**To:** Robot arm team
**Subject:** Kick-off, collaborative arm with vision camera

Packing customers want to empty trays of small mixed goods beside their staff, without a fence. We need a six-axis collaborative arm that carries its own 3D camera and suction tool. Plan for 1,000 a year.

**Work**
- 5 kg at the tool flange at 900 mm working radius, held all shift.
- 180°/s on each axis, and return to a taught point within ±0.05 mm.
- The bare arm turns at least 300° each way on every axis, except the elbow with 140° each way.
- The suction tool picks goods of up to 0.3 kg. Their height is uncertain by 30 mm, and they may be pressed with no more than 10 N.

**People**
- The forearm and wrist must notice a hand before they touch it.
- If power fails, the arm holds the full load in any pose.
- At switch-on it knows its pose, with no homing run and no battery to change.

**Installation**
- It bolts to a slotted table with M8 nuts on a 224 mm square. The footprint stays within 340 mm square, supply plug aside.
- Complete with camera and tool it weighs no more than 40 kg.
- The tool interface is ISO 9409-1-50-4-M6.
- The camera is given: 164 x 94 x 52 mm, 0.7 kg, four M4 threads at 50 x 23 mm, two M12 sockets. Its lines and the 4 mm vacuum hose must be replaceable without opening the arm.
- The cabinet gives 48 V DC, 17 A at most. Typical draw is 150 W.
- Dust and splashes: IP54.

The designer's answer:

## What a stretched arm asks of the shoulder

At the working radius the worst pose is the arm stretched level with the tool plumb. The payload gives 5 kg x 9.81 x 0.9 m = 44 N m at the shoulder. I estimate 101 N m for the arm's own weight with camera and tool, to be confirmed by weighing. The shoulder therefore holds 145 N m, and "all shift" makes that a continuous load. Camera and tool count as payload in the rating, but I lay the full 5 kg on top of them.

The elbow holds about 61 N m by the same estimate. At wrist 1 the payload acts at up to 0.156 m (116 mm along, 105 mm across), which gives 7.7 N m. Head, flange, camera and tool, 3.5 kg at about 0.16 m, bring it to 13 N m.

## Links side by side, a drive in every joint

The links are 427, 357 and 116 mm long, 900 mm in all. The forearm lies beside the upper arm, so the elbow can fold to 160°. There are two sizes of joint, three of each, and those of one size share most of their parts: 117 mm barrels for base, shoulder and elbow, 88 mm for the wrist.

| Question | Chosen | Alternative | Why it loses |
|---|---|---|---|
| Place of the motors | One in each joint | At the foot, with belts | 0.05 mm at 900 mm is 2.8 µm of belt on a 50 mm pulley radius |
| Shoulder gear | Size 32 strain wave, 120:1 | Size 25, 100:1 | Bears 140 N m on average; the motor gives 2.05 x 100 x 0.7 = 144 N m; 145 is needed |
| Its case | Slim, 110 mm, to order | Catalogue unit, 138 mm flange | Does not enter the 117 mm barrel |
| Holding without power | Disc brake on the motor | Drop pin, 12 notches | 30° / 120 = 0.25°, a 3.9 mm fall before it catches |
| Noticing a hand | Capacitive skin | Joint torque sensors | They react only after contact |
| Supply and bus | Through hollow shafts | Outside the arm | Lines would wind round joints that turn 300° each way |

## Torque needed against torque given

| Joint | Worst hold | Rated / peak | Brake at the joint |
|---|---|---|---|
| Base | no weight | 87 / 204 N m | 2 x 100 = 200 N m |
| Shoulder | 145 N m | 165 / 250 N m | 2 x 120 = 240 N m |
| Elbow | 61 N m | 87 / 204 N m | 200 N m |
| Wrist 1 to 3 | 13 N m | 24 / 54 N m | 0.5 x 100 = 50 N m |

Each brake's torque at the joint is set below its gear's peak, to spare the gear in a sudden stop; what gear friction adds is to be tested. At an efficiency of 0.7 base and elbow gears could feel 200 / 0.7 = 286 N m, over their 204, and wrist gears 71, over 54, so the stop must be worked out with the rotors' inertia, and weaker brakes fitted if needed. The shoulder is rated by its 15 A motor plug. Its worst hold takes 13.2 A.

Base and elbow motors run at 3000 rpm / 100 and the shoulder's at 3600 rpm / 120. Both give 30 rpm, or 180°/s.

Crossed roller bearings in the gear units carry the links. The base unit is tilted by about 150 N m, because the links also lie to one side of its axis; its maker must confirm this.

## One row of parts on a hollow axis

Gear, motor, brake, encoder and board lie in one row. The gear alone locates the rotor shaft along its axis. The rear bearing slides under a wave washer, so growth with heat does not load it.

A guard tube turns with the slow output and brings its angle to the rear, where one reader serves both motor and output. The output encoder resolves 19 bits: 2π x 900 / 524,288 = 0.011 mm at full reach. It counts turns without a battery.

Four ribs in each housing are bored with the gear's seat. They leave 0.2 mm to the motor carrier, filled with thermal compound, which gives the heat a way to the wall past the gear.

## Links that go together only one way

Each spigot enters a socket and is held by radial screws: twelve M4 on the large joints, eight M4 between elbow and forearm tube, and eight M3 on the wrist. At the shoulder's peak each M4 takes 250 N m / 0.0525 m / 12 = 400 N. A radial pin in a notch sets the angle, and at the joints a rubber ring covers the screws.

The upper arm's waist is 81 mm outside and 71 mm inside: 250 N m / 21,400 mm³ = 12 MPa. The forearm tube is 71 by 66 mm: at the elbow's peak, 204 N m / 8,900 mm³ = 23 MPa in the plain section, and more beside its small stud holes. Three times that at a hole is 69 MPa, against about 97 MPa for 6061-T6 in fatigue; sand-cast A356 bears about 60 MPa once hardened to T6.

## A skin that comes off for service

Eight electrodes cover forearm, elbow, three wrist barrels and three wrist caps. Silicone jackets in halves lie over them, joined by a barbed tongue and held to the links by studs.

The elbow's electrode also covers its closed end and its neck toward the forearm tube, and each wrist barrel's runs on round its stub. Plain wraps would leave these blind, and with them 164° of every wrist barrel. Both kinds are cut in petals to lie on the curves, and the elbow's jacket closes over that end. Bare bands stay at screws and joints. The widest, 31 mm, is at the forearm tube's foot between two electrodes, so no spot in it is over 16 mm from one. Larger electrodes may notice a hand later, so the distance is to be measured with them.

At 180°/s the arm's end moves at 3.14 x 0.9 m = 2.8 m/s. Beside staff the controller must keep it slow enough to stop within the measured distance, and for parts without skin to do no harm in a knock; that speed is to be worked out and will cost picks per hour.

## A tool that gives way

The suction stem slides 37 mm against a spring of 1 mm wire, 15 mm mean diameter and 24 coils, about 0.11 N/mm. Fitted 38 mm short of its free length it presses with 4 N, and with 8 N when fully pushed in. The 15 mm cup is rated 6 N, twice the weight of 0.3 kg. A swing at 180°/s and 900 mm adds 8.9 m/s² sideways: at a friction of 0.5 the goods need 0.3 x (9.81 + 8.9 / 0.5) = 8.3 N, and could fly off. So while the cup is loaded the controller must hold its acceleration to 3 m/s² sideways and 3 m/s² upward, which allows a swing of 104°/s at 900 mm: 0.3 x (9.81 + 3 + 3 / 0.5) = 5.6 N. The friction is to be tested.

The camera hangs on a bent plate clamped between flange and tool.

## Making a thousand a year

| Pieces | Material | Process and what it asks |
|---|---|---|
| Joint housings, 3 large and 3 small | Aluminium A380 | Die cast; drafted cores, then milled seats. The shoulder's uses the same die halves with its own slides |
| Foot, upper arm, elbow | Aluminium A356 | Sand cast on cores, because they are hollow and only 1,000 of each are needed a year; then hardened to T6 |
| Forearm tube | Aluminium 6061-T6 | Turned from drawn tube |
| Hubs, flange body, tool flange | Aluminium 7075-T6 | Turned, drilled in jigs |
| Carriers, guard tubes, reader seats, tool parts | Aluminium 6061-T6 | Turned |
| Rotor shafts; suction stem | Steel C45; 42CrMo4 | Turned |
| Caps; strand clamps | PC-ABS; PA6-GF30 | Injection moulded |
| Jackets; rings and flange seal | Silicone; NBR | Rubber moulded |
| Camera bracket | Aluminium 5052-H32 | Laser cut, bent once |
| Mounting plate | Steel S235 | Laser cut, drilled |
| Stem spring | Stainless steel 304 | Coiled with closed ends |
| Boards | FR4 | Etched, placed |

Gears, motors, brakes, encoders, bearings, electrodes, connectors, camera and cup are bought.

## Wires that twist, lines that hang

Four loose 2.2 mm strands carry supply, bus and stop lines through 17 mm bores, 12 mm in the wrist. They wind about each other as a joint turns, and are gripped at both ends so the connectors see no twist. The camera's lines and the hose run outside under two straps.

## Building and opening it

1. Build each drive and run it in on the bench.
2. Slide it into its housing, inject the compound, then fit hub, guard tube and board.
3. Build up from the foot, drawing each lead through as its link goes on.
4. Set the encoder zeros, then fit caps and skin.
5. Add camera, tool and outside lines.

For service, three screws free a cap and open the board; at the wrist the jacket comes off first.

## Check against the brief

| Target | Verdict |
|---|---|
| 5 kg at 900 mm, all shift | Torque met on estimated weights: 145 of 165 N m. Motor heat over a shift is to be tested, and the slim gear case awaits its maker's confirmation |
| 180°/s on each axis | Met in motor speed: 180°/s, at the wrist 3800 rpm / 100 = 228°/s. Whether the shoulder keeps it under full load depends on the losses named below; the controller must go slower with goods on the cup, when shoulder and elbow lift together, and beside staff |
| ±0.05 mm | To be tested |
| 300° each way, elbow 140° | Met by the bare arm: 360° and 160°. Harness life to be tested |
| Goods of 0.3 kg | Not shown: with the loaded cup held to 3 m/s² they need 5.6 of 6 N at a guessed friction, where a swing at full speed and reach would need 8.3 N. The friction is to be tested; below 0.42 the limit must come down or the cup grow |
| 30 mm, 10 N | Met: 37 mm, 8 N |
| Notice a hand | To be tested: electrodes lie under the whole skin but for bare bands of 31 mm at most, and the distance is to be measured over these too |
| Hold without power | Met: every brake exceeds its joint's worst hold, at the shoulder by 240 to 145 N m |
| Pose at switch-on | Met: the output's ring is absolute, and a Wiegand sensor counts its turns without power |
| Table bolts, footprint | Met: 224 mm square, 300 mm plate |
| 40 kg | Met by estimate: 34.5 kg |
| ISO flange, given camera | Met: four M6 on 50 mm, 63 mm rim, 31.5 mm recess, 6 mm pin hole; camera screws at 50 x 23 mm |
| Lines replaceable from outside | Met: all lie outside and unplug there |
| 48 V, 17 A | Not shown: the shoulder alone takes (145 x 3.14 / 0.7 + 40 W) / 48 V = 14.4 A; with the elbow, both held to 140°/s, 15.8 A. Losses in windings and boards come on top and must be worked out; past 17 A the speeds must come down |
| 150 W typical | To be tested |
| IP54 | To be tested; lips, gaskets and seals are drawn for it |

The lower speeds with goods on the cup, beside staff and in combined lifts fall short of 180°/s and stay open until the buyer answers. Shoulder and elbow lifting their worst loads together at full speed would need about 20 A, so the controller must then hold both to 140°/s or less: (206 x 2.44 / 0.7 + 40 W) / 48 V = 15.8 A, plus those losses. The shoulder's peak torque is available only to about 110°/s. Plate, camera and outside lines narrow the joint ranges in this cell.

The model that follows gives every drive its full 180°/s and has none of the three speed limits yet. Those with goods on the cup and for shoulder and elbow lifting together have first values above, to be corrected for friction and losses, and must be set in the controller; the one beside staff has still to be worked out from the skin's measured distance. The arm can't be released to work beside staff until it has all of them.

design.py (build123d, millimetres) builds the pieces and their assembly, and ends with product, the parts list, where each made piece names the folder of its shop programs. Its other words: bodies: what moves as one, the first standing still; joins: how the copies of a body hold; joints: a tree, each at 0 in the pose drawn; stops: copies that meet at the end of a range; couples: gears, screws, belts and cables; springs: their two ends; cables: drawn only; order: each copy with the way it comes from, and how far; show: about six seconds of the product at work; stands: false if it is held, hung or bolted down; mounted: what a wall, door or bench holds; part_of: the larger machine; yearly: how many are made in a year; spec: the ratings, loads, sizes and flows of such a product; drives: what moves each axis; tools: tool points with their payload; unit: two parts of one bought reducer or screw. Part 1 of 4:

FILE: design.py
"""Six-axis collaborative arm, 5 kg at 900 mm, with sensing skin, wrist camera and suction tool."""

import functools
from collections import namedtuple
from math import asin, atan2, cos, degrees, hypot, radians, sin, sqrt, tan
from types import SimpleNamespace

from build123d import *


# ---------------------------------------------------------------- skeleton and pose
SHOULDER_HEIGHT, UPPER_ARM, FOREARM = 147, 427, 357
WRIST_OFFSET, WRIST_LINK, FLANGE_FACE = 141, 116, 105
POSE = {"base": 29, "shoulder": 22, "elbow": 41, "wrist 1": 27, "wrist 2": 0, "wrist 3": -118}  # from stretched upright
TRAVEL = {"base": 360, "shoulder": 360, "elbow": 160, "wrist 1": 360, "wrist 2": 360, "wrist 3": 360}
SPEED, PAYLOAD = 180, 5

# ---------------------------------------------------------------- fits and screws
LEAD = 0.5  # lead-in chamfers
SLIP = 0.03  # a side, off a spigot
BOND = 0.03  # a side, for adhesive
JOURNAL_GRIP = 0.007  # a side, m5 in a bearing, whose clearance C3 leaves room for it
PIN_GRIP = 0.02  # a pressed dowel's hole is reamed so much under size
CLOSE = 0.01  # a side, where an encoder's part is centred
GAP = 1  # between two links
HUB_PIN, HUB_PIN_OUT, HUB_PIN_PLAY = 10, 5, 0.03  # the diamond pin that clocks a hub on its gear
HUB_PIN_LAND, HUB_PIN_WIDTH = 0.25, 0.8  # of its relieved head, as shares of the diameter
HUB_PIN_STEP = 1  # its shank is so much thinner, and the head is caught between hub and gear
KEY_PIN, KEY_PIN_OUT = 8, 2.2  # a radial pin in every spigot clocks it in a notch of its collar
# Screws are class 12.9 (countersunk and button heads 10.9, stainless ones A2-70). Those that clamp only metal go in with medium threadlocker;
# those at plastic (caps, clamps, clips) go in dry and have a nylon locking patch. Flange sealant closes the foot's sole, the forearm's foot and the tool flange's seam.
PITCH = {2: 0.4, 2.5: 0.45, 3: 0.5, 4: 0.7, 5: 0.8, 6: 1, 8: 1.25}
CLEAR = {2: 2.4, 2.5: 2.9, 3: 3.4, 4: 4.5, 6: 6.6, 8: 9}
CAP_HEAD = {2: 3.8, 3: 5.5, 4: 7, 6: 10, 8: 13}  # ISO 4762
KEY = {2: 1.5, 2.5: 1.5, 3: 2.5, 4: 3, 6: 5, 8: 6}
SUNK_HEAD = 2.24  # ISO 10642: head over thread diameter

# ---------------------------------------------------------------- the sizes of joint
# A joint's origin is where its barrel (z, toward the cap) and its stub (x) cross. Sizes ending in _r are radii.
SEAM_SLOPE = tan(radians(27))
ARM_CAP_TOP, CAP_TOP, HEAD_CAP_TOP, CAP_WALL, CAP_EDGE = 79, 77, 91, 2.2, 3.5
CAP_BADGE_R, CAP_BADGE_DEPTH = 14, 0.4
LIP_HEIGHT, LIP_PLAY, LIP_LEAN = 3, 0.3, 0.2
GASKET_WIDTH, GASKET_T, GASKET_GAP, GASKET_IN = 2, 1.5, 1, 0.2  # sponge, squeezed by a third
CAP_SCREW_ANGLES, CAP_SCREW_AT, CAP_PLAY, CAP_PAD_WIDTH = (55, 180, 305), 8.5, 0.1, 11
EAR_IN, EAR_WIDTH, EAR_HEIGHT, EAR_RIB_WIDTH, EAR_RIB_HEIGHT = 3.9, 7, 12, 7.2, 3
CAP_SCREW, CAP_SCREW_LENGTH, CAP_SCREW_SHOULDER, CAP_SCREW_GRIP, CAP_SCREW_HEAD, CAP_SCREW_HEAD_T = 3, 4, 4, 2, 6, 1.3
HEAT_RIB_WIDTH, HEAT_RIB_STOCK, HEAT_GAP, HEAT_PROBE, HEAT_PROBE_LENGTH, HEAT_PROBE_OFF = 6, 1.3, 0.2, 3, 12, 7
CORE_DRAFT_ANGLE, RIB_FILLET = 1, 0.8
CORE_DRAFT, STUB_DRAFT = tan(radians(CORE_DRAFT_ANGLE)), tan(radians(1.5))
PILOT_DEPTH, HUB_WEB, SOCKET_LAND, GUARD_WALL = 2, 6, 2.5, 1.5
HUB_BACK_PLAY, HUB_BACK_EDGE = 0.8, 3  # of the shoulder's hub in the base joint's stub
INPUT_END, BELL_TOP, SET_SCREW_AT, SET_SCREW_ANGLES, FLAT = 8, 10, 4.8, (0, 90), 0.5
BEARING_WIDTH, BEARING_LIP, BEARING_BOSS, STEADY_WIDTH, ROTOR_OVER, TIE_SCREW = 7, 1.5, 2.5, 4, 1, 3
BRAKE_FLANGE, BRAKE_HEIGHT, BRAKE_HUB, BRAKE_SPIGOT, STANDOFF, BOARD_T = 7.5, 15.5, 12, 1.5, 20, 1.6
READER_HEIGHT, READ_GAP, CODE_RING, CODE_OVER, CODE_SCREW, CODE_SCREW_ANGLE = 5, 0.5, 4, 0.4, 3, 180
TIE_ANGLES, POST_ANGLES, READER_ANGLES = (45, 135, 225, 315), (62, 120, 240, 298), (90, 210, 330)
MOTOR_PLUG_ANGLE, BRAKE_PLUG_ANGLE, HEAT_PLUG_ANGLE, ENCODER_ANGLE, LEAD_SLOT = 180, 150, 210, 0, 18  # the plugs hang where the cap's seam is lowest

# ---------------------------------------------------------------- plugs and harness, in a board's own frame
BOARD_TURN = 270 - MOTOR_PLUG_ANGLE  # a board is laid out with its motor plug at -y and the stub at +y
Plug = namedtuple("Plug", "height width length")
POWER_PLUG, SIGNAL_PLUG, MOTOR_PLUG, BRAKE_PLUG = Plug(5.2, 10.2, 18), Plug(4.8, 10, 8), Plug(5.5, 13, 12), Plug(4.2, 5.8, 7)
SKIN_PLUG, KEY_PLUG, HEAT_PLUG, TOOL_PLUG, LINK_PLUG = Plug(2.5, 3, 5), Plug(4.2, 8.3, 7), Plug(4.2, 8.3, 7), Plug(4.2, 13.3, 7), Plug(8, 14, 30)
POWER_PIN_PITCH, POWER_PIN_AT, MOTOR_PIN_PITCH, PIN_HOLE = 5, 1.5, 3.5, 1.8
STRAND, STRAND_OFF, STRAND_BEND, STRAND_TURN, BUNDLE_BEND = 2.2, 1.15, 7, 8, 12  # four loose strands, each so far off the bundle's middle both ways
LEAD_HEIGHT = BOARD_T + POWER_PLUG.height / 2
WAY_R, SIDE_NOTCH = 6.5, 10  # the hole and the notch through which the strands come up to the plugs
POWER_MOUTH, SIGNAL_MOUTH = 13, 20  # the radii at which the strands from the hole enter their plugs, at +x and -x
SLEEVE_AT, SLEEVE_LENGTH, SLEEVE_WALL, SLEEVE_GRIP = 10, 5, 1.5, 0.15
CLAMP_T, CLAMP_WIDTH, CLAMP_POST_R, CLAMP_POST_ANGLES, CLAMP_POST, CLAMP_POST_HOLE, CLAMP_POST_HEIGHT = 2.5, 7, 10.5, (45, 225), 4.35, 3, 4.5
CLIP_BORE, CLIP_WIDTH, CLIP_T, CLIP_LEGS, CLIP_SCREW_AT, CLIP_WASHER_T = 5, 10, 1.2, 2.6, 10.5, 0.8
UPPER_SLACK, FORE_SLACK, SLACK_TURNS = (-140, 70, 28), (5, 190, 22), 3  # from, to and radius of the loose coil in a tube, which draws out by 140 and 100
SKIN_NOTCH_ANGLES, SKIN_NOTCH, SKIN_LANE, SKIN_LEAD_OFF, SKIN_LEAD_BEND = (72, 112), 5, 34, 0.6, 3.5  # angles in the joint's frame
KEY_PLUG_ANGLE, KEY_PLUG_R = 0, 26


def joint_size(**sizes):
    """A joint's own sizes, and the stations along its axis that follow from them."""
    j = SimpleNamespace(**sizes)
    j.shoulder = j.stub - j.collar
    j.span = j.stub + GAP + j.mouth
    j.hub_face = -j.mouth - GAP - j.collar
    j.socket = j.collar + GAP + PILOT_DEPTH  # a collar runs on under its ring into the next housing's mouth
    j.collar_screw_at = j.collar / 2 + 0.1
    j.key_pin_at = j.socket - j.dowel / 2 - 2.5
    j.output_z = -j.mouth - j.output_proud
    j.race_z = j.output_z + j.race_at
    j.cup_z = j.output_z + j.cup_at
    j.seat = j.output_z + j.output_height
    j.rear = j.seat + j.case_depth
    j.spline_top = j.rear - j.cover_t
    j.spline_low = j.spline_top - j.spline_width
    j.stack_low = j.rear + BELL_TOP + ROTOR_OVER
    j.stack_top = j.stack_low + j.stack
    j.lead_z = j.stack_top + j.winding / 2 + 0.5
    j.steady_z = j.stack_top - STEADY_WIDTH - 1
    j.bearing_z = j.stack_top + j.winding + 1.5
    j.boss_top = j.bearing_z + BEARING_WIDTH + j.wave_height + BEARING_LIP
    j.brake_z = j.boss_top - BEARING_BOSS
    j.brake_top = j.brake_z + BRAKE_HEIGHT
    j.reader_z = j.brake_top + READER_HEIGHT
    j.shaft_top = j.reader_z - READ_GAP - CODE_OVER
    j.guard_top = j.reader_z + BOARD_T + READ_GAP + CODE_RING - CODE_OVER
    j.guard_low = j.output_z - HUB_WEB + 1
    j.board_z = j.brake_z + BRAKE_FLANGE + STANDOFF
    j.carrier_r = j.case_r - HEAT_GAP
    j.boss_r = j.bearing_r + BEARING_BOSS
    j.tail_r = j.journal_r - 0.25
    j.code_r = j.journal_r - 1
    j.neck_r = j.guard_r - 0.25
    j.reader_r = j.brake_r - BRAKE_SPIGOT
    j.stacking_r = j.brake_r - 6
    j.plug_r = j.board_r - 5
    j.side_way = j.board_r - 4
    return j


ARM = joint_size(
    barrel_r=58.5, mouth=64, stub=76, stub_r=57, blend=61, seam=33, cap_taper=5,
    collar=10, collar_r=56, socket_r=52.5, ring_r=57.9, collar_screws=12,
    screw=4, screws=12, dowel=4, ledge=7, room_r=52.6, dish_r=38, heat_ribs=(120, 150, 210, 240),
    flange_r=53.5, flange_t=9, flange_bolt_r=49, case_r=45, case_depth=27.5, gear_r=31.75,  # size 25 strain wave unit
    output_r=38, output_height=21, output_bolt_r=28.5, input_r=17.5, hollow_r=12.5, guard_r=10,
    ratio=100, output_proud=0, race_at=13, cup_at=19, spline_width=11, cover_t=5, tie_depth=11,
    stator_r=38, air_r=25.5, rotor_bore_r=19, stack=26, winding=5, rim=2, wire=1.8,  # 76 x 26 motor
    wave_bore_r=17.5, wave_t=0.5, wave_height=2, wave_force=75,  # 4 high when free
    tie_r=41.3, bell_r=23, journal_r=15, bearing_r=21, steady_r=13.5, brake_r=34, board_r=50)  # bearings 6806 and 6704
# The shoulder has the next larger gear in the same barrel: its screws pass through the whole case, and its bearing stands out into a cupped hub.
SHOULDER = joint_size(**dict(
    vars(ARM), room_r=53,
    flange_r=55, flange_t=33, flange_bolt_r=50, case_depth=7, gear_r=40.65, output_height=53.5,  # size 32 strain wave unit: ring 110, bolt circle 100, spigot 90
    ratio=120, output_proud=12, race_at=10.5, cup_at=15.5, spline_width=14, cover_t=7, tie_depth=7))
WRIST = joint_size(
    barrel_r=44, mouth=59, stub=56, stub_r=42.5, blend=46.5, seam=28, cap_taper=4,
    collar=8, collar_r=41.2, socket_r=38, ring_r=42.7, collar_screws=8,
    screw=3, screws=8, dowel=3, ledge=6, room_r=38.4, dish_r=27, heat_ribs=(101, 135, 225, 259),
    flange_r=39.5, flange_t=7, flange_bolt_r=35.5, case_r=32, case_depth=28.5, gear_r=21.6,  # size 17 strain wave unit
    output_r=27, output_height=20, output_bolt_r=20, input_r=12, hollow_r=8, guard_r=7.5,
    ratio=100, output_proud=0, race_at=13, cup_at=19, spline_width=11, cover_t=5, tie_depth=11,
    stator_r=25, air_r=17.5, rotor_bore_r=13, stack=14, winding=4, rim=1.6, wire=1.4,  # 50 x 14 motor
    wave_bore_r=13.2, wave_t=0.4, wave_height=1.6, wave_force=50,  # 3 high when free
    tie_r=28.25, bell_r=16.5, journal_r=10, bearing_r=16, steady_r=10.5, brake_r=24.5, board_r=38)  # bearings 6804 and 6702
FOREARM_OFFSET = WRIST_OFFSET - WRIST_LINK

# ---------------------------------------------------------------- plate and foot
PLATE, PLATE_T, PLATE_CORNER, PLATE_BOLTS, TABLE_SCREW, WASHER_T = 300, 10, 5, 224, 20, 1.6
PLATE_EDGE = 0.4  # broken all round the top
FOOT_HALF, FOOT_FULLNESS, FOOT_BOLT_R, FOOT_SEAT, FOOT_POCKET, FOOT_POCKET_R = 70, 4, 66, 10, 20, 67.5
FOOT_SHOULDER = SHOULDER_HEIGHT + ARM.hub_face
FOOT_FLARE = [(-2.5, 1), (0, 0.993), (3, 0.982), (8, 0.945), (12, 0.87), (16, 0.74), (20, 0.6), (26, 0.44), (33, 0.3), (42, 0.175), (52, 0.09), (62, 0.035), (FOOT_SHOULDER, 0)]  # height, share of the square
FOOT_ROOM_R, FOOT_NECK_R, FOOT_PIN, FOOT_PIN_AT, FOOT_PIN_DEPTH, FOOT_SLOT = 54, 50, 8, 62, 8, 1
PORT_FACE, PORT_STOCK, PORT_Z, PORT_WIDTH, PORT_TOP = 72, 2.5, 26, 84, 43
PORT_CLAMP = 16
PORT_WINDOW, PORT_SCREWS = (56, 22, 6), (70, 17.5)  # cut-out and holes of a size 10A rectangular connector

# ---------------------------------------------------------------- upper arm, elbow, forearm
UPPER_HALF = UPPER_ARM / 2 - ARM.shoulder
UPPER_END_R, UPPER_WAIST_R, UPPER_WALL, UPPER_BORE_R = 56.5, 40.5, 5, 45
TRIM_WIDTH, TRIM_SEAT_R, TRIM_R = 4, ARM.collar_r, ARM.ring_r
RING_LIP_AT, RING_LIP_ROOT, RING_LIP_TIP, RING_LIP_PRESS = 1.9, 0.5, 0.4, 0.3  # an elastic ring's lip stands so far from its bore, and bridges the gap
RING_BORE, TRIM_BORE, RING_SWELL = 0.978, 0.984, 0.9  # share of its seat; a ring is drawn as moulded, and stands so much further out when stretched on
ELBOW_SHOULDER = ARM.span + ARM.hub_face - FOREARM_OFFSET
ELBOW_BACK, ELBOW_BACK_R, ELBOW_CROWN, ELBOW_WALL = -58, 53, 5, 4
ELBOW_STUB, ELBOW_STUB_R, ELBOW_SPIGOT, ELBOW_SPIGOT_R, ELBOW_BORE_R = 72, 36.5, 20, 34, 28.5
FORE_TUBE = FOREARM - WRIST.shoulder - ELBOW_STUB
FORE_BORE_R, FORE_WAIST_R, FORE_RAMP, FORE_STUDS, FORE_LEAD_AT, FORE_LOOP_R, FORE_KEY_AT = 33, 35.5, 7, (45, 91, 109, 155, 200), 180, 26, 4

# ---------------------------------------------------------------- sensing skin
SKIN_PLAY, SKIN_ROOF, SKIN_EDGE, SKIN_STEP = 0.4, 5, 5, 0.9
SKIN_MOUTH, SKIN_STUB, SKIN_STUB_R, SKIN_BLEND, SKIN_SEAM_AT = 61, 53.5, 46, 51.5, 18
SKIN_GIRTH = [(47, -SKIN_MOUTH), (49.8, 25), (47, 96)]  # radius, height
SKIN_SWEEP = [(-52, 17), (-38, 17), (-31, 21), (-24, 40), (-17, 62), (-10, 69), (4, 70), (52, 70)]  # edge of the sunk crown, seen from the side
RIPPLE_R, RIPPLE_DEPTH, RIPPLE_SLANT, RIPPLE_Z, RIPPLE_ANGLES = 3, 0.8, 35, -28, range(100, 261, 10)
RAYS, RAY_FROM, RAY_TO, BADGE_R, CROWN_LINE_R = 24, 17, 33, 13, 37
FORE_SKIN = [(8, -7, 50), (60, -6.5, 49.5), (115, -4.3, 47), (170, -2.8, 45.5), (235, -2, 45.3), (FOREARM - SKIN_STUB - 1.5, 0, 46)]  # along, aside, radius
FORE_SKIN_WALL, ELBOW_SKIN_R, ELBOW_SKIN_LIP = 3, 61, 3
ELBOW_SKIN_BACK = ELBOW_BACK - ELBOW_CROWN - SKIN_ROOF  # the jacket closes over the elbow's end
FORE_RIPPLE_AT, FORE_RIPPLE_ANGLES = 88, range(55, 306, 10)
SEAM_WIDTH, SEAM_DEPTH, ELBOW_SEAM_AT, SLEEVE_SEAM_R = 1.2, 0.6, -51, 62
STUD, STUD_HOLE, STUD_BARB, STUD_LEAD_IN, WRIST_STUDS, CAP_STUD_DOWN, ELBOW_STUDS, SKIN_RIB = 4, 4.2, 5, 5.4, (-28, 12), 11, (-40, 15), 6
LOCK_NECK, LOCK_HEAD, LOCK_TIP, LOCK_BARB_AT, LOCK_DEPTH = 1.1, 1.8, 0.7, 1, 2.4  # the barbed tongue that zips two halves together
LOCK_R, LOCK_TOP_R, LOCK_ENDS, LOCK_IN, RAIL_WIDTH = 46.1, 44.2, 52, 2.3, 28
ELBOW_LOCK = [(-56.8, -44), (-58.8, -5), (-59.2, 15)]
ELBOW_END_LOCK = 45  # the tongue's reach to either side over the elbow's closed end
LABEL_T, FOIL_T, MAT_T, FOIL_LEAD, FOIL_HOLE, FOIL_LEAD_Z, ELBOW_LEAD_ANGLE = 0.2, 0.35, 0.8, 1, 4, -12, 160
HAND_KEY_R, HAND_KEY_HEIGHT, HAND_KEY_HOLE = 12, 4, 8

# ---------------------------------------------------------------- flange, camera and tool, below axis 5
FLANGE_R, FLANGE_NOSE_R, FLANGE_BOLT_R, FLANGE_RECESS_R, FLANGE_RECESS, FLANGE_PIN = 37.5, 31.5, 25, 15.75, 6, 6  # ISO 9409-1-50-4-M6
FLANGE_RING_TOP, FLANGE_RING, FLANGE_RING_R, FLANGE_GROOVE_R = -60.5, 10.5, 38.3, 36.5
FLANGE_FLOOR, FLANGE_SEAM, FLANGE_ROOM_R, FLANGE_SPIGOT, FLANGE_DISH_R, FLANGE_KEY_AT = -66, -92, 33.5, 8, 28, 3
TOOL_BOARD_R, TOOL_POST_R, TOOL_POST_ANGLES, TOOL_STANDOFF, TOOL_PLUG_AT = 32, 24.5, (45, 135, 225, 315), 10, 19
TOOL_BOARD_TOP = FLANGE_FLOOR - TOOL_STANDOFF
TOOL_SOCKET_Z, TOOL_SOCKET_SEAT, TOOL_SOCKET_FACE, TOOL_SOCKET_FLAT, TOOL_NOTCH, TOOL_NOTCH_AT = -78, 34, 37, 12, 14, 26
TOOL_SOCKET_THREAD, TOOL_SOCKET_LENGTH, TOOL_SOCKET_HEX, TOOL_SOCKET_BACK, TOOL_SOCKET_NUT = 8, 12, 10, 6, 2.5  # M8 x 1, IEC 61076-2-104
CAMERA, CAMERA_BACK, CAMERA_TOP, CAMERA_PLUG_X, CAMERA_PLUG_Y = (164, 52, 94), -54, -87, 46, -76
BRACKET_T, BRACKET_BEND, BRACKET_WIDTH, BRACKET_LOW = 5, 8, 70, -165
CAMERA_SCREWS = [(x, z) for x in (-25, 25) for z in (-132, -155)]
ADAPTER_TOP = -FLANGE_FACE - BRACKET_T
ADAPTER_T, ADAPTER_NOSE, ADAPTER_SCREW_AT, ADAPTER_SEAL_AT, ADAPTER_SCREW_ANGLES = 8, 24, 8, 18, (30, 150, 270)
TOOL_PIN, TOOL_PIN_OUT = 17.5, 11.5  # the diamond pin that clocks adapter and bracket; its head is caught between adapter and flange
TUBE_TOP = ADAPTER_TOP - ADAPTER_T
TUBE_R, TUBE_WALL, TUBE_BORE_R, TUBE_LOW, HOSE_PORT_Z = 14, 5, 10, -296, -160
HOSE_FLAT, HOSE_FLAT_LENGTH = 1, 12  # the face for the fitting's gasket
NOSE_LIP, NOSE_LENGTH, NOSE_SCREW_AT, NOSE_SEAL_AT = 1.5, 16, 6.5, 12
SEAL_CORD, SEAL_DEPTH, SEAL_WIDTH = 2, 1.55, 2.65
STEM_TOP = TUBE_LOW - NOSE_LIP
STEM_R, STEM_SHANK, STEM_HEAD_R, STEM_HEAD, AIR_BORE = 3, 37, 5.5, 9, 2.7
STEM_THREAD, STEM_RUN_OUT, STEM_BORE, STEM_BORE_DEPTH, BUSH_R, BUSH_GRIP = 8, 1.5, 3.5, 40, 5, 0.02
STEM_SEAT = TUBE_LOW + NOSE_LENGTH
SPRING_SEAT_R, SPRING_SEAT_T, SPRING_SEAT_HEIGHT, SPANNER_HOLE, SPANNER_R = 8.5, 2, 7, 2, 4.7
SPRING_R, SPRING_WIRE, SPRING_COILS, SPRING_FREE = 8, 1, 24, 174  # 4 N at rest, 8 N with the whole shank pushed in
SPRING_LOW, SPRING_TOP = STEM_SEAT + SPRING_SEAT_T, TUBE_TOP - ADAPTER_NOSE
CUP_TOP = STEM_TOP - STEM_SHANK - STEM_HEAD
STRAP_WIDTH, STRAP_T, UPPER_STRAP_AT, FORE_STRAP_AT, BUNDLE_R = 25, 2, 197, 172, 6.5
LINE_OFF, LINE_D = 3.3, 5
UPPER_STRAP_R, FORE_STRAP_R, UPPER_BUNDLE_ANGLE, FORE_BUNDLE_ANGLE = 41.3, 45.8, 168, -88


# ================================================================ shared features
UP = (Align.CENTER, Align.CENTER, Align.MIN)
DOWN = (Align.CENTER, Align.CENTER, Align.MAX)
Drilling = namedtuple("Drilling", "at along d depth thread tapped pitch sink reamed", defaults=(0, 0, 0, 0, False))


def polar(r, angle, z=0):
    return Vector(r * cos(radians(angle)), r * sin(radians(angle)), z)


def spaced(count):
    return [(k + 0.5) * 360 / count for k in range(count)]


def tapped(at, along, thread, length, through=False, pitch=None):
    pitch = pitch or PITCH[thread]
    return Drilling(Vector(at), Vector(along), thread - pitch, length + (0 if through else 2.5 * pitch), thread, length, pitch)


def plain(at, along, d, depth, **more):
    return Drilling(Vector(at), Vector(along), d, depth, **more)


def sunk(at, along, screw, depth):
    return plain(at, along, CLEAR[screw], depth, sink=SUNK_HEAD * screw)


def half_section(points):
    with BuildSketch(Plane.XZ) as section:
        Polygon(*points, align=None)
    return section.sketch


def turned(points):
    """A body of revolution about z from its half section of (radius, height)."""
    with BuildPart() as body:
        revolve(half_section(points), Axis.Z)
    return body.part


def band(inner, outer, low, high, lead=0):
    if not lead:
        return [(inner, low), (outer, low), (outer, high), (inner, high)]
    return [(inner, low + lead), (inner + lead, low), (outer - lead, low), (outer, low + lead), (outer, high - lead), (outer - lead, high), (inner + lead, high), (inner, high - lead)]


def drill(holes):
    """Drills, taps and countersinks the piece that is being built."""
    cutters = []
    for h in holes:
        wall = [(h.d / 2, -0.2), (h.d / 2, h.depth)]
        if h.thread:
            wall = [(h.thread / 2, -0.2), (h.thread / 2, h.tapped)] + [(h.d / 2, h.tapped), (h.d / 2, h.depth)] * (h.depth > h.tapped)
        if h.sink:
            wall = [(h.sink / 2 + 0.2, -0.2), (h.d / 2, (h.sink - h.d) / 2), (h.d / 2, h.depth)]
        cutters.append(Plane(h.at, z_dir=h.along) * Rot(0, 0, 20) * turned([(0, -0.2), *wall, (0, h.depth)]))
    add(cutters, mode=Mode.SUBTRACT)


def full_round(across, high, fullness, angle):
    """Radius of a superellipse."""
    return (abs(cos(radians(angle)) / across) ** fullness + abs(sin(radians(angle)) / high) ** fullness) ** (-1 / fullness)


def flowing_stub(girth, stub_r, shoulder, reach):
    """A stub along x that flows into a barrel of radius girth(z), over reach above and below its axis."""
    rails = []
    for angle in range(0, 360, 10):
        spread = full_round(girth(0) - 0.75, reach, 2.25, angle)
        y, z = spread * cos(radians(angle)), spread * sin(radians(angle))
        r = girth(z) - 0.3
        start = Vector(shoulder, stub_r * cos(radians(angle)), stub_r * sin(radians(angle)))
        end = Vector(sqrt(r * r - y * y), y, z)
        rails.append((start, Vector((r * r - y * start.Y) / end.X, start.Y, start.Z), end))
    loop = lambda points: Wire([Edge.make_spline(points, periodic=True, parameters=list(range(len(points) + 1)))])
    loops = [loop([a * (1 - s) ** 2 + b * 2 * s * (1 - s) + c * s * s for a, b, c in rails]) for s in (0, 0.2, 0.4, 0.6, 0.8, 1)]
    root = loop([Vector(1, a.Y * 0.9, a.Z * 0.9) for a, _, _ in rails])
    return Solid(Shell([Face(loops[0]), *Shell.make_loft(loops).faces(), *Shell.make_loft([loops[-1], root], True).faces(), Face(root)]))


def stub_plane(j):
    """The floor of the socket in a housing's stub, looking out."""
    return Plane((j.shoulder, 0, 0), x_dir=(0, 0, 1), z_dir=(1, 0, 0))


def collar_outline(j):
    return [(j.socket_r, 0), (j.collar_r, 0), (j.collar_r, j.socket), (j.socket_r + LEAD, j.socket), (j.socket_r, j.socket - LEAD)]


def key_hole(r, z, d, angle=0, plane=Plane.XY):
    """The hole for the pin in a spigot that enters a socket of radius r."""
    at = plane.from_local_coords(polar(r - SLIP, angle, z))
    return plain(at, plane.origin - plane.from_local_coords(polar(1, angle)), d - PIN_GRIP, KEY_PIN, reamed=True)


def key_notch(r, z, d):
    """The notch at +x, open toward +z, in a socket of radius r whose spigot has its pin at z."""
    with BuildPart() as notch, Locations((r - 1, 0, z - d / 2 - 0.2)):
        Box(6, d + 2 * SLIP, 10, align=(Align.MIN, Align.CENTER, Align.MIN))
    return notch.part


def collar(j):
    with BuildPart() as ring:
        revolve(Rot(0, 0, 180) * half_section(collar_outline(j)), Axis.Z)
        add(key_notch(j.socket_r, j.key_pin_at, j.dowel), mode=Mode.SUBTRACT)
    return ring.part


def stud_holes(r, heights, depth):
    """For the studs of both halves of a jacket, in a wall of radius r(z)."""
    return [plain(polar(r(z), a, z), -polar(1, a), STUD_HOLE, depth, sink=STUD_LEAD_IN) for a in (90, 270) for z in heights]


def collar_holes(j, floor):
    return [sunk(floor.from_local_coords(polar(j.collar_r, a, j.collar_screw_at)), floor.origin - floor.from_local_coords(polar(1, a)), j.screw, j.collar_r - j.socket_r + 1) for a in spaced(j.collar_screws)]


def spigot_holes(j, z, length, through=False):
    return [tapped(polar(j.socket_r - SLIP, a, z), -polar(1, a), j.screw, length, through) for a in spaced(j.collar_screws)]


# ================================================================ joint housings and caps
def slanted(height, slope):
    return Plane((0, 0, height), x_dir=(1, 0, slope), z_dir=(-slope, 0, 1))


def seam_plane(j, rise=0):
    return slanted(j.seam + rise, SEAM_SLOPE)


def cap_rim_plane(j):
    return seam_plane(j).offset(GASKET_GAP)


def seam_ellipse(r):
    """The half axes in which the seam cuts a barrel."""
    return r * hypot(1, SEAM_SLOPE), r


def room_r(j, z):
    return j.room_r + CORE_DRAFT * (z - j.seat - j.ledge)


def ear_spots(j):
    """Where the cap's screws seat on the housing's ears."""
    r = j.barrel_r - EAR_IN
    return [(a, polar(r, a, j.seam + SEAM_SLOPE * r * cos(radians(a)) + CAP_SCREW_AT)) for a in CAP_SCREW_ANGLES]


def rib(angle, inner_r, outer_r, width, foot, end):
    """A radial block with these sizes at the height foot, and draft toward the height end."""
    with BuildPart() as block:
        with BuildSketch(Plane.XY.offset(foot)), PolarLocations((inner_r + outer_r) / 2, 1, angle):
            Rectangle(outer_r - inner_r, width)
        extrude(amount=end - foot, taper=CORE_DRAFT_ANGLE)
    return block.part


def housing_body(j, stock=0):
    """Barrel and stub as one solid, before the seam is cut."""
    with BuildPart() as body:
        with Locations((0, 0, -j.mouth - stock)):
            Cylinder(j.barrel_r, j.mouth + stock + CAP_TOP, align=UP, rotation=(0, 0, 180))
        add(flowing_stub(lambda z: j.barrel_r, j.stub_r, j.shoulder, j.blend))
    return body.part


def cap_narrowing(j, share):
    return j.cap_taper * (0.3 * share + 0.7 * share ** 2)


def cap_lip(j):
    """The lip behind the gasket, all round, and the three ears that take the cap's screws."""
    r, below = j.barrel_r - CAP_WALL - LIP_PLAY, CAP_SCREW_AT
    with BuildPart() as lip:
        for rise in (-1, LIP_HEIGHT):
            with BuildSketch(seam_plane(j, rise)):
                Ellipse(*seam_ellipse(r - LIP_LEAN * rise))
        loft(ruled=True)
        for a, at in ear_spots(j):
            add(rib(a, j.case_r, j.barrel_r - EAR_IN + below * CORE_DRAFT, EAR_WIDTH, at.Z - below, at.Z - below + EAR_HEIGHT))
    return lip.part


def heat_ribs(j):
    """Bored with the gear's seat, they take the heat of motor, brake and board from the carrier to the wall."""
    with BuildPart() as ribs:
        add([rib(a, j.case_r - HEAT_RIB_STOCK, j.barrel_r, HEAT_RIB_WIDTH, j.seat + j.ledge - 1, j.seam) for a in j.heat_ribs])
        split(bisect_by=seam_plane(j), keep=Keep.BOTTOM)
    return ribs.solids()


def drive_room(j):
    floor, top = j.seat + j.ledge, CAP_TOP + 10
    with BuildPart() as room:
        revolve(Rot(0, 0, 180) * half_section([(0, floor), (j.room_r - 0.8, floor), (room_r(j, floor + 0.8), floor + 0.8), (room_r(j, top), top), (0, top)]), Axis.Z)
        for a, at in ear_spots(j):  # each ear stands on a rib
            add(rib(a, j.room_r - EAR_RIB_HEIGHT, j.barrel_r, EAR_RIB_WIDTH + 2 * CORE_DRAFT * (at.Z - floor), floor - 1, top + 1), mode=Mode.SUBTRACT)
        add(heat_ribs(j), mode=Mode.SUBTRACT)
        upright = [(edge, edge @ 0.5) for edge in room.edges() if abs((edge % 0.5).Z) > 0.99]
        fillet([edge for edge, p in upright if hypot(p.X, p.Y) > j.room_r and abs(p.Y) > 1], RIB_FILLET)
    return room.part


def stub_room(j):
    """The stub's hollow, which stops short of the gear's seat."""
    floor, mouth_r, wall_r = j.seat + j.ledge, j.socket_r - SOCKET_LAND, max(j.barrel_r - 1, j.flange_r + 3.5)
    with BuildPart() as room:
        with Locations(Plane.YZ):
            Cone(mouth_r - STUB_DRAFT * j.shoulder, mouth_r + STUB_DRAFT * (j.socket + 2), j.shoulder + j.socket + 2, align=UP)
        revolve(half_section([(0, floor + 3), (j.room_r - 5, floor + 3), (j.room_r + 1.5, floor + 1), (wall_r, floor - 3), (wall_r, -j.mouth), (0, -j.mouth)]), Axis.Z, mode=Mode.SUBTRACT)
    return room.part


def gear_seat_outline(j):
    wide, step, bore, top = j.collar_r + 0.5, -j.mouth + PILOT_DEPTH + GAP, j.flange_r + 0.5, j.seam
    return [(0, -j.mouth), (wide + LEAD, -j.mouth), (wide, -j.mouth + LEAD), (wide, step), (bore, step), (bore, j.seat), (j.case_r + LEAD, j.seat), (j.case_r, j.seat + LEAD), (j.case_r, top), (0, top)]


def seat_holes(j):
    return [tapped(polar(j.flange_bolt_r, a, j.seat), (0, 0, 1), j.screw, j.ledge + 0.5, True) for a in spaced(j.screws)]


def ear_holes(j):
    return [tapped(at, -polar(1, a), CAP_SCREW, 6, True) for a, at in ear_spots(j)]


def housing_side_holes(j):
    holes = collar_holes(j, stub_plane(j)) + ear_holes(j)
    if j is WRIST:  # for the skin's studs and the lead of its electrode
        holes += stud_holes(lambda z: j.barrel_r, WRIST_STUDS, 6)
        holes += [plain(polar(j.barrel_r, SKIN_NOTCH_ANGLES[1], FOIL_LEAD_Z), -polar(1, SKIN_NOTCH_ANGLES[1]), FOIL_HOLE, 7)]
    return holes


def housing(j):
    with BuildPart() as part:
        add(housing_body(j))
        split(bisect_by=seam_plane(j), keep=Keep.BOTTOM)
        add(cap_lip(j))
        add(drive_room(j), mode=Mode.SUBTRACT)
        add(stub_room(j), mode=Mode.SUBTRACT)
        add(stub_plane(j) * collar(j))
        revolve(half_section(gear_seat_outline(j)), Axis.Z, mode=Mode.SUBTRACT)
        drill(seat_holes(j) + housing_side_holes(j))
    return part.part


def cap_body(j, top, wall=0):
    """From the slanted seam to the flat crown; a wall gives the room under it."""
    with BuildPart() as body:
        for share in (0, 0.25, 0.5, 0.75, 1):
            slope = SEAM_SLOPE * (1 - share)
            r = j.barrel_r - wall - cap_narrowing(j, share)
            with BuildSketch(slanted(j.seam + (top - wall - j.seam) * share, slope)):
                Ellipse(r * hypot(1, slope), r)
        loft()
        fillet(body.faces().sort_by(Axis.Z)[-1].edges(), CAP_EDGE - wall)
        if j is ARM and not wall:  # the field for the badge
            with Locations((0, 0, top)):
                Cone(CAP_BADGE_R - CAP_BADGE_DEPTH, CAP_BADGE_R, CAP_BADGE_DEPTH, align=DOWN, mode=Mode.SUBTRACT)
    return body.part


def cap_pads(j, top, grow=0):
    """They thicken the wall at the screws, centre the cap on the ears, and run out as the wall leans in."""
    with BuildPart() as pads:
        for a, at in ear_spots(j):
            face = j.barrel_r - EAR_IN + CAP_PLAY - (top - at.Z) * CORE_DRAFT
            add(rib(a, face - grow, j.barrel_r, CAP_PAD_WIDTH + 2 * grow, top, at.Z - CAP_SCREW_AT))
        split(bisect_by=seam_plane(j, LIP_HEIGHT + LEAD))
    return pads.solids()


def cap_room(j, top):
    with BuildPart() as room:
        add(cap_body(j, top, CAP_WALL))
        add(cap_pads(j, top), mode=Mode.SUBTRACT)
    return room.part


def cap_holes(j):
    """A screw's shoulder seats on the ear, so its head lies in the counterbore without squeezing the plastic."""
    steps = (CAP_SCREW_SHOULDER + 2 * CAP_PLAY, EAR_IN), (CAP_SCREW_HEAD + 0.4, EAR_IN - CAP_SCREW_GRIP)
    return [plain(at + polar(EAR_IN, a), -polar(1, a), d, depth) for a, at in ear_spots(j) for d, depth in steps]


def wrist_cap_r(top, z):
    return WRIST.barrel_r - cap_narrowing(WRIST, (z - WRIST.seam) / (top - WRIST.seam))


def cap_skin_holes(j, top):
    """A wrist's cap takes the jacket's top studs, and the head's the lead of its key."""
    holes = stud_holes(lambda z: wrist_cap_r(top, z), [top - CAP_STUD_DOWN], 4) * (j is WRIST)
    return holes + [plain((0, 0, top), (0, 0, -1), HAND_KEY_HOLE, 4)] * (top == HEAD_CAP_TOP)


def cap(j, top):
    with BuildPart() as part:
        add(cap_body(j, top))
        split(bisect_by=cap_rim_plane(j))
        add(cap_room(j, top), mode=Mode.SUBTRACT)
        drill(cap_holes(j) + cap_skin_holes(j, top))
    return part.part


def cap_gasket(j):
    """Stuck on the housing's rim, with its ends bonded. A hand presses the cap down on it (30 N) while the screws go in."""
    r = j.barrel_r - GASKET_IN
    with BuildPart() as part:
        with BuildSketch(seam_plane(j)):
            Ellipse(*seam_ellipse(r))
            Ellipse(*seam_ellipse(r - GASKET_WIDTH), mode=Mode.SUBTRACT)
        extrude(amount=GASKET_T * hypot(1, SEAM_SLOPE), dir=(0, 0, 1))
    return part.part


def joint_ring_outline(j):
    """Its greased lip wipes the bare, machined face of the next housing's mouth."""
    root, tip, r = j.collar - RING_LIP_ROOT, j.collar + GAP + RING_LIP_PRESS, j.collar_r * RING_BORE + RING_LIP_AT
    return [(j.collar_r * RING_BORE, 0), (j.ring_r - LEAD, 0), (j.ring_r, LEAD), (j.ring_r, root), (r + RING_LIP_TIP, tip), (r, tip), (j.collar_r + 0.2, root), (j.collar_r * RING_BORE, root)]


def flange_seal_outline():
    """Pressed into the last housing's mouth; its lip runs on the flange body and leans outward"""
    r, lip, back = WRIST.collar_r + 0.5 + RING_LIP_PRESS, FLANGE_R - RING_LIP_PRESS, PILOT_DEPTH + GAP
    return [(lip, -0.6), (lip + 2, 0), (r, 0), (r, back - LEAD), (r - LEAD, back), (lip + 2.2, back), (lip + 2, 1.1), (lip, 0.3)]


TRIM_RING = [(TRIM_SEAT_R * TRIM_BORE, 0), (TRIM_R, 0), (TRIM_R - 0.3, TRIM_WIDTH - LEAD), (TRIM_R - 0.8, TRIM_WIDTH), (TRIM_SEAT_R * TRIM_BORE, TRIM_WIDTH)]
LIGHT_RING = [(FLANGE_GROOVE_R * RING_BORE, 0), (FLANGE_RING_R - LEAD, 0), (FLANGE_RING_R, LEAD), (FLANGE_RING_R, FLANGE_RING - LEAD), (FLANGE_RING_R - LEAD, FLANGE_RING), (FLANGE_GROOVE_R * RING_BORE, FLANGE_RING)]


def make_arm_housing():
    return housing(ARM)


def make_shoulder_housing():
    return housing(SHOULDER)


def make_wrist_housing():
    return housing(WRIST)


def make_arm_cap():
    return cap(ARM, ARM_CAP_TOP)


def make_wrist_cap():
    return cap(WRIST, CAP_TOP)


def make_head_cap():
    return cap(WRIST, HEAD_CAP_TOP)


def make_arm_ring():
    return turned(joint_ring_outline(ARM))


def make_wrist_ring():
    return turned(joint_ring_outline(WRIST))


def make_trim_ring():
    return turned(TRIM_RING)


def make_flange_ring():
    return turned(LIGHT_RING)


def make_flange_seal():
    return turned(flange_seal_outline())


# ================================================================ made parts of a drive
def output_pilot(j):
    """From the rim inward: the recess that centres on the gear's output, and the seat of the guard tube."""
    rim, seat = j.output_z + PILOT_DEPTH, j.guard_r + BOND
    return [(j.output_r + LEAD, rim), (j.output_r, rim - LEAD), (j.output_r, j.output_z), (seat + LEAD, j.output_z), (seat, j.output_z - LEAD), (seat, j.guard_low), (j.guard_r - GUARD_WALL, j.guard_low)]


def hub_outline(j):
    r, rim, web, bore = j.socket_r - SLIP, -j.mouth + PILOT_DEPTH, j.output_z - HUB_WEB, j.guard_r - GUARD_WALL
    spigot, middle = [(r - LEAD, j.hub_face), (r, j.hub_face + LEAD), (r, rim - LEAD), (r - LEAD, rim)], [*output_pilot(j), (bore, web + LEAD), (bore + LEAD, web)]
    if not j.output_proud:
        return [(j.dish_r + 1, j.hub_face), *spigot, *middle, (j.dish_r - 1, web)]
    cup, floor, back = j.case_r + GAP, j.output_z + PILOT_DEPTH, j.socket_r - SOCKET_LAND - HUB_BACK_PLAY  # cupped round the gear's bearing, its back lies in the neighbour's stub
    return [*spigot, (cup + LEAD, rim), (cup, rim - LEAD), (cup, floor + LEAD), (cup - LEAD, floor), *middle, (back - HUB_BACK_EDGE, web), (back, web + HUB_BACK_EDGE), (back, j.hub_face)]


def hub_face_holes(j):
    holes = [plain(polar(j.output_bolt_r, a, j.output_z), (0, 0, -1), CLEAR[j.screw], HUB_WEB + 1) for a in spaced(j.screws)]
    return holes + [plain(polar(j.output_bolt_r, 0, j.output_z), (0, 0, -1), j.dowel - HUB_PIN_STEP - PIN_GRIP, HUB_WEB + 1, reamed=True)]


def hub_rim_holes(j):
    return spigot_holes(j, j.hub_face + j.collar_screw_at, j.screw + 4, j.output_proud > 0) + [key_hole(j.socket_r, j.hub_face + j.key_pin_at, j.dowel)]


def hub(j):
    with BuildPart() as part:
        revolve(half_section(hub_outline(j)), Axis.Z)
        drill(hub_face_holes(j) + hub_rim_holes(j))
    return part.part


def carrier_outline(j):
    """The boss round the bearing centres the brake. The gear locates the shaft, so the bearing slides in its seat (G6) under a wave washer."""
    r, bore, coil, boss, lip, seat = j.carrier_r, j.stator_r + BOND, j.stator_r - j.rim / 2, j.boss_r - CLOSE, j.boss_top - BEARING_LIP, j.bearing_r + CLOSE
    return [(bore + 0.3, j.rear), (r - 0.3, j.rear), (r, j.rear + 0.3), (r, j.brake_z - 0.3), (r - 0.3, j.brake_z), (boss, j.brake_z), (boss, j.boss_top - LEAD), (boss - LEAD, j.boss_top),
            (j.wave_bore_r, j.boss_top), (j.wave_bore_r, lip), (seat, lip), (seat, j.bearing_z + LEAD), (seat + LEAD, j.bearing_z),
            (coil, j.bearing_z), (coil, j.stack_top), (bore, j.stack_top), (bore, j.rear + 0.3)]


def carrier_tie_holes(j):
    return [plain(polar(j.tie_r, a, j.brake_z), (0, 0, -1), CLEAR[TIE_SCREW] + 0.2, j.brake_z - j.rear + 0.1) for a in TIE_ANGLES]


def carrier_key_ways(j):
    """A key reaches the shaft's set screws, so that the motor comes off its gear whole."""
    return [plain(polar(j.carrier_r, a, j.rear + SET_SCREW_AT), -polar(1, a), 3, j.carrier_r - j.stator_r + 1) for a in SET_SCREW_ANGLES]


def probe_hole(j):
    """From the floor of the leads' slot to the gear's case."""
    floor = carrier_slot(j)[1]
    return plain(polar(j.tie_r, MOTOR_PLUG_ANGLE + degrees(asin(HEAT_PROBE_OFF / j.tie_r)), floor), (0, 0, -1), HEAT_PROBE + 0.1, floor - j.rear + 0.1)


def clip_lane(j):
    """How far from the axis the clip holds the stub's strands."""
    return hypot(j.carrier_r + CLIP_T + CLIP_BORE / 2, CLIP_SCREW_AT)


def clip_hole(j):
    """In the end wall, where a driver reaches it through the open stub."""
    angle = -degrees(asin(CLIP_SCREW_AT / clip_lane(j)))
    return tapped(polar(j.carrier_r, angle, (j.bearing_z + j.brake_z) / 2), -polar(1, angle), 4, 8)


def lead_slot(r, z):
    """The motor's leads and their plug lie in this, inside the carrier's round, while the drive passes the gear's seat."""
    with BuildPart() as slot, Locations(Rot(0, 0, MOTOR_PLUG_ANGLE) * Pos(r, 0, z)):
        Box(20, LEAD_SLOT, 20, align=(Align.MIN, Align.CENTER, Align.MIN))
        fillet(slot.edges().filter_by(Axis.Z), 3)
    return slot.part


def carrier_slot(j):
    """Radius and height at which the slot begins."""
    return j.stator_r - 5.5, j.stack_top + 1


def carrier(j):
    with BuildPart() as part:
        revolve(half_section(carrier_outline(j)), Axis.Z)
        add(lead_slot(*carrier_slot(j)), mode=Mode.SUBTRACT)
        drill(carrier_tie_holes(j) + carrier_key_ways(j) + [probe_hole(j), clip_hole(j)])
    return part.part

def shaft_outline(j):
    low, floor, back, neck = j.rear + 2, j.rear + INPUT_END, j.rear + BELL_TOP, j.brake_z + BRAKE_HUB + 0.5
    seat, seat_top, step, journal, tail, code = j.rotor_bore_r - BOND, j.stack_top + ROTOR_OVER, j.journal_r + 1.5, j.journal_r + JOURNAL_GRIP, j.tail_r - SLIP, j.code_r - CLOSE
    steady, stop, way_in = j.steady_r - JOURNAL_GRIP, j.steady_z + STEADY_WIDTH, j.steady_r + 0.2
    return [(j.input_r + LEAD, low), (j.bell_r - LEAD, low), (j.bell_r, low + LEAD), (j.bell_r, back - LEAD), (j.bell_r - LEAD, back), (seat, back),
            (seat, seat_top - LEAD), (seat - LEAD, seat_top), (step, seat_top), (step, j.bearing_z), (journal, j.bearing_z), (journal, j.boss_top - 1), (tail, j.boss_top),
            (tail, neck - 0.3), (tail - 0.3, neck), (code, neck), (code, j.shaft_top - 0.3), (code - 0.3, j.shaft_top),
            (j.hollow_r, j.shaft_top), (j.hollow_r, stop + 0.6), (j.steady_r - 0.7, stop + 0.6), (j.steady_r - 0.7, stop), (steady, stop), (steady, j.steady_z), (way_in, j.steady_z - 1),
            (way_in, floor), (j.input_r, floor), (j.input_r, low + LEAD)]


def shaft_holes(j):
    return [tapped(polar(j.bell_r, a, j.rear + SET_SCREW_AT), -polar(1, a), 3, j.bell_r - j.input_r + 0.5, True) for a in SET_SCREW_ANGLES]


def rotor_shaft(j):
    with BuildPart() as part:
        revolve(half_section(shaft_outline(j)), Axis.Z)
        with Locations((0, 0, j.boss_top)), PolarLocations(j.tail_r - FLAT + 2, 2):  # two flats drive the brake's hub
            Box(4, 2 * j.tail_r, BRAKE_HEIGHT, align=UP, mode=Mode.SUBTRACT)
        drill(shaft_holes(j))
    return part.part


def guard_outline(j):
    """It slides in the ball bearing inside the rotor shaft (g5); its thinner neck finds the way in and carries the output's code ring."""
    r, neck, bore, step = j.guard_r - JOURNAL_GRIP, j.neck_r - CLOSE, j.guard_r - GUARD_WALL, j.steady_z + STEADY_WIDTH + 1
    return [(bore, j.guard_low), (r - 0.3, j.guard_low), (r, j.guard_low + 0.3), (r, step), (neck, step + 1), (neck, j.guard_top - 0.3), (neck - 0.3, j.guard_top), (bore, j.guard_top)]


def guard_tube(j):
    return turned(guard_outline(j))


def reader_screw_spots(j, z):
    return [polar(j.brake_r - 4.2, a, z) for a in READER_ANGLES]


def reader_seat_outline(j):
    """One recess centres on the brake's spigot, the other the reader."""
    low, top, r, bore = j.brake_top - 1.2, j.reader_z + 1.2, j.reader_r, j.brake_r - 7
    return [(r + 0.3, low), (j.brake_r, low), (j.brake_r, top), (r + 0.3, top), (r, top - 0.3), (r, j.reader_z), (bore, j.reader_z), (bore, j.brake_top), (r, j.brake_top), (r, low + 0.3)]


def reader_seat_holes(j):
    return [plain(p, (0, 0, -1), CLEAR[2], READER_HEIGHT + 0.5) for p in reader_screw_spots(j, j.reader_z)]


def reader_seat(j):
    with BuildPart() as part:
        revolve(half_section(reader_seat_outline(j)), Axis.Z)
        drill(reader_seat_holes(j))
    return part.part


def make_arm_reader_seat():
    return reader_seat(ARM)


def make_wrist_reader_seat():
    return reader_seat(WRIST)


def make_arm_hub():
    return hub(ARM)


def make_shoulder_hub():
    return hub(SHOULDER)


def make_wrist_hub():
    return hub(WRIST)


def make_arm_motor_carrier():
    return carrier(ARM)


def make_wrist_motor_carrier():
    return carrier(WRIST)


def make_arm_rotor_shaft():
    return rotor_shaft(ARM)


def make_wrist_rotor_shaft():
    return rotor_shaft(WRIST)


def make_arm_guard_tube():
    return guard_tube(ARM)


def make_shoulder_guard_tube():
    return guard_tube(SHOULDER)


def make_wrist_guard_tube():
    return guard_tube(WRIST)


# ================================================================ bought parts of a drive
# Gear units, brakes and encoders are sold to robot makers with flanges to order; their mounting sizes are estimates
RACE, LIP_SEAL_AT, LIP_SEAL, FLEX_WALL, FLEX_ROOM = 3, 3, (2.5, 4), 0.6, 1.5


def gear_case_threads(j):
    return [tapped(polar(j.tie_r, a, j.rear), (0, 0, -1), TIE_SCREW, j.tie_depth, True) for a in TIE_ANGLES]


def gear_output_threads(j):
    return [tapped(polar(j.output_bolt_r, a, j.output_z), (0, 0, 1), j.screw, 8, True) for a in spaced(j.screws)]


def gear_case(j):
    """Circular spline, outer race of the crossed roller bearing and input cover."""
    front, race, bore, spigot, wide = j.output_z + LIP_SEAL_AT, j.race_z, j.output_r + 0.3, j.case_r - 0.02, j.gear_r + FLEX_ROOM
    round_cup = [(wide, j.spline_low), (wide, j.cup_z - 1), (bore, j.cup_z - 1)] if wide > bore else [(bore, j.spline_low)]
    with BuildPart() as part:
        revolve(half_section([
            (j.output_r + LIP_SEAL[0], front), (j.case_r, front), (j.case_r, j.seat - j.flange_t), (j.flange_r, j.seat - j.flange_t), (j.flange_r, j.seat),
            (spigot, j.seat), (spigot, j.rear - LEAD), (spigot - LEAD, j.rear), (j.stator_r, j.rear), (j.stator_r, j.rear + 3), (j.stator_r - 3, j.rear + 3),
            (j.stator_r - 3, j.rear), (j.input_r + 0.05, j.rear), (j.input_r + 0.05, j.spline_top), (j.gear_r + 0.2, j.spline_top), (j.gear_r + 0.2, j.spline_low), *round_cup,
            (bore, race + RACE - 0.3), (j.output_r + RACE, race), (bore, race - RACE + 0.3), (bore, front + LIP_SEAL[1]), (j.output_r + LIP_SEAL[0], front + LIP_SEAL[1])]), Axis.Z)
        drill([plain(polar(j.flange_bolt_r, a, j.seat), (0, 0, -1), CLEAR[j.screw], j.flange_t) for a in spaced(j.screws)] + gear_case_threads(j))
    return part.part


def gear_output(j):
    """Inner race with the thin cup of the flexspline."""
    r, race, back, bore = j.output_r - 0.02, j.race_z, j.cup_z, j.input_r + 0.05
    rim, floor = j.spline_top - 0.5, back + FLEX_WALL * (j.gear_r > r)
    with BuildPart() as part:
        revolve(half_section([(bore, j.output_z), (r - LEAD, j.output_z), (r, j.output_z + LEAD), (r, race - RACE - 0.05), (r - RACE - 0.05, race), (r, race + RACE + 0.05), (r, back),
                              (j.gear_r, back), (j.gear_r, rim), (j.gear_r - FLEX_WALL, rim), (j.gear_r - FLEX_WALL, floor), (bore, floor)]), Axis.Z)
        drill(gear_output_threads(j) + [plain(polar(j.output_bolt_r, 0, j.output_z), (0, 0, 1), j.dowel, 5.5)])
    return part.part


def wave_generator(j):
    r, cam, top = j.input_r - 0.02, j.gear_r - 0.7, j.rear + INPUT_END
    with BuildPart() as part:
        revolve(half_section([(j.hollow_r, j.output_z + 2), (r, j.output_z + 2), (r, j.spline_low + 1), (cam, j.spline_low + 1), (cam, j.spline_top - 0.3), (r, j.spline_top - 0.3),
                              (r, top - LEAD), (r - LEAD, top), (j.hollow_r, top)]), Axis.Z)
        with Locations([Rot(0, 0, a) * Pos(j.input_r - FLAT + 1, 0, j.rear + SET_SCREW_AT) for a in SET_SCREW_ANGLES]):
            Box(2, 12, 4, mode=Mode.SUBTRACT)
    return part.part


def crossed_rollers(j):
    race = j.race_z
    return turned([(j.output_r - RACE, race), (j.output_r, race - RACE), (j.output_r + RACE, race), (j.output_r, race + RACE)])


def lip_seal(j):
    r, z, (deep, wide) = j.output_r, j.output_z + LIP_SEAL_AT, LIP_SEAL
    return turned([(r + 0.5, z), (r + deep, z), (r + deep, z + wide), (r + deep - 0.8, z + wide), (r + deep - 0.8, z + 1), (r + 1.1, z + 1), (r + 0.7, z + 3.2), (r, z + 3)])


def stator(j):
    outer, inner, low, top = j.stator_r - j.rim, j.air_r + 1.3, j.stack_low - j.winding, j.stack_top + j.winding
    with BuildPart() as part:
        revolve(half_section(band(j.air_r, j.stator_r, j.stack_low, j.stack_top, 0.3)), Axis.Z)
        revolve(half_section(band(inner, outer, low, top, 1)), Axis.Z)
        with Locations((0, 0, low), (0, 0, top)), PolarLocations((outer + inner) / 2, 18, 10):  # between the coils
            Box(outer - inner + 1, 0.9, j.winding * 1.5, mode=Mode.SUBTRACT)
    return part.part


def rotor(j):
    with BuildPart() as part:
        revolve(half_section(band(j.rotor_bore_r, j.air_r - 0.6, j.stack_low - ROTOR_OVER, j.stack_top + ROTOR_OVER, LEAD)), Axis.Z)
        with Locations((0, 0, j.stack_low - ROTOR_OVER)), PolarLocations(j.air_r - 0.6, 20):  # between the magnets
            Box(3, 0.5, j.stack + 2 * ROTOR_OVER, align=UP, mode=Mode.SUBTRACT)
    return part.part


def bearing_ring(bore_r, outer_r, width, outer):
    middle, ball = (bore_r + outer_r) / 2 + (0.05 if outer else -0.05), (outer_r - bore_r) / 5
    r, edge, land = (outer_r, outer_r - 0.2, middle + ball) if outer else (bore_r, bore_r + 0.2, middle - ball)
    side = [(r, 0.2), (edge, 0), (land, 0), (land, 0.2), (middle, 0.2), (middle, width / 2 - ball)]
    return turned([*side, (middle + ball, width / 2), *[(x, width - z) for x, z in side[::-1]]])


def wave_washer(j):
    """Three waves, at the working height."""
    swing = (j.wave_height - j.wave_t) / 2
    edges = [Edge.make_spline([polar(r, a, swing * (1 + cos(radians(3 * a)))) for a in range(0, 360, 10)], periodic=True) for r in (j.wave_bore_r, j.bearing_r - 0.2)]
    with BuildPart() as part:
        extrude(Face.make_surface_from_curves(*edges), amount=j.wave_t, dir=(0, 0, 1))
    return part.part


def gap_filler(j):
    spread = j.heat_ribs[-1] - j.heat_ribs[0] + degrees((HEAT_RIB_WIDTH + 1) / j.case_r)
    with BuildPart() as part:
        revolve(Rot(0, 0, 180 - spread / 2) * half_section(band(j.carrier_r, j.case_r, j.rear + LEAD, j.seam)), Axis.Z, spread)
        split(bisect_by=seam_plane(j), keep=Keep.BOTTOM)
    return part.part


def brake_threads(j):
    posts = [tapped(polar(j.tie_r, a, j.brake_z + BRAKE_FLANGE), (0, 0, -1), 3, BRAKE_FLANGE, True) for a in POST_ANGLES]
    return posts + [tapped(p, (0, 0, -1), 2, 5, True) for p in reader_screw_spots(j, j.brake_top)]


def brake(j):
    z, bore = j.brake_z, j.tail_r + 3.5
    with BuildPart() as part:
        revolve(half_section(band(bore, j.carrier_r, z, z + BRAKE_FLANGE)), Axis.Z)
        add(lead_slot(j.brake_r - 3, z), mode=Mode.SUBTRACT)
        revolve(half_section(band(bore, j.brake_r, z, j.brake_top - BRAKE_SPIGOT)), Axis.Z)
        revolve(half_section(band(bore, j.reader_r - CLOSE, z + 1, j.brake_top, 0.3)), Axis.Z)
        revolve(half_section(band(0, j.boss_r, z, z + 3)), Axis.Z, mode=Mode.SUBTRACT)
        revolve(half_section(band(0, j.brake_r - 2, z + 2.9, z + 5.1)), Axis.Z, mode=Mode.SUBTRACT)  # the disc runs in here
        drill([plain(polar(j.tie_r, a, z), (0, 0, 1), CLEAR[TIE_SCREW], BRAKE_FLANGE) for a in TIE_ANGLES] + brake_threads(j))
    return part.part


def brake_disc(j):
    with BuildPart() as part:
        revolve(half_section(band(0, j.tail_r + 3, j.brake_z + 3, j.brake_z + BRAKE_HUB)), Axis.Z)
        revolve(half_section(band(0, j.brake_r - 3, j.brake_z + 3, j.brake_z + 5)), Axis.Z)
        with BuildSketch(Plane.XY.offset(j.brake_z)):
            Circle(j.tail_r)
            Rectangle(2 * (j.tail_r - FLAT + SLIP), 3 * j.tail_r, mode=Mode.INTERSECT)
        extrude(amount=BRAKE_HEIGHT, mode=Mode.SUBTRACT)
    return part.part


def code_ring_thread(bore_r, end):
    return tapped(polar(bore_r + 6, CODE_SCREW_ANGLE, end + CODE_OVER - CODE_RING / 2), -polar(1, CODE_SCREW_ANGLE), 2, 6.2, True)
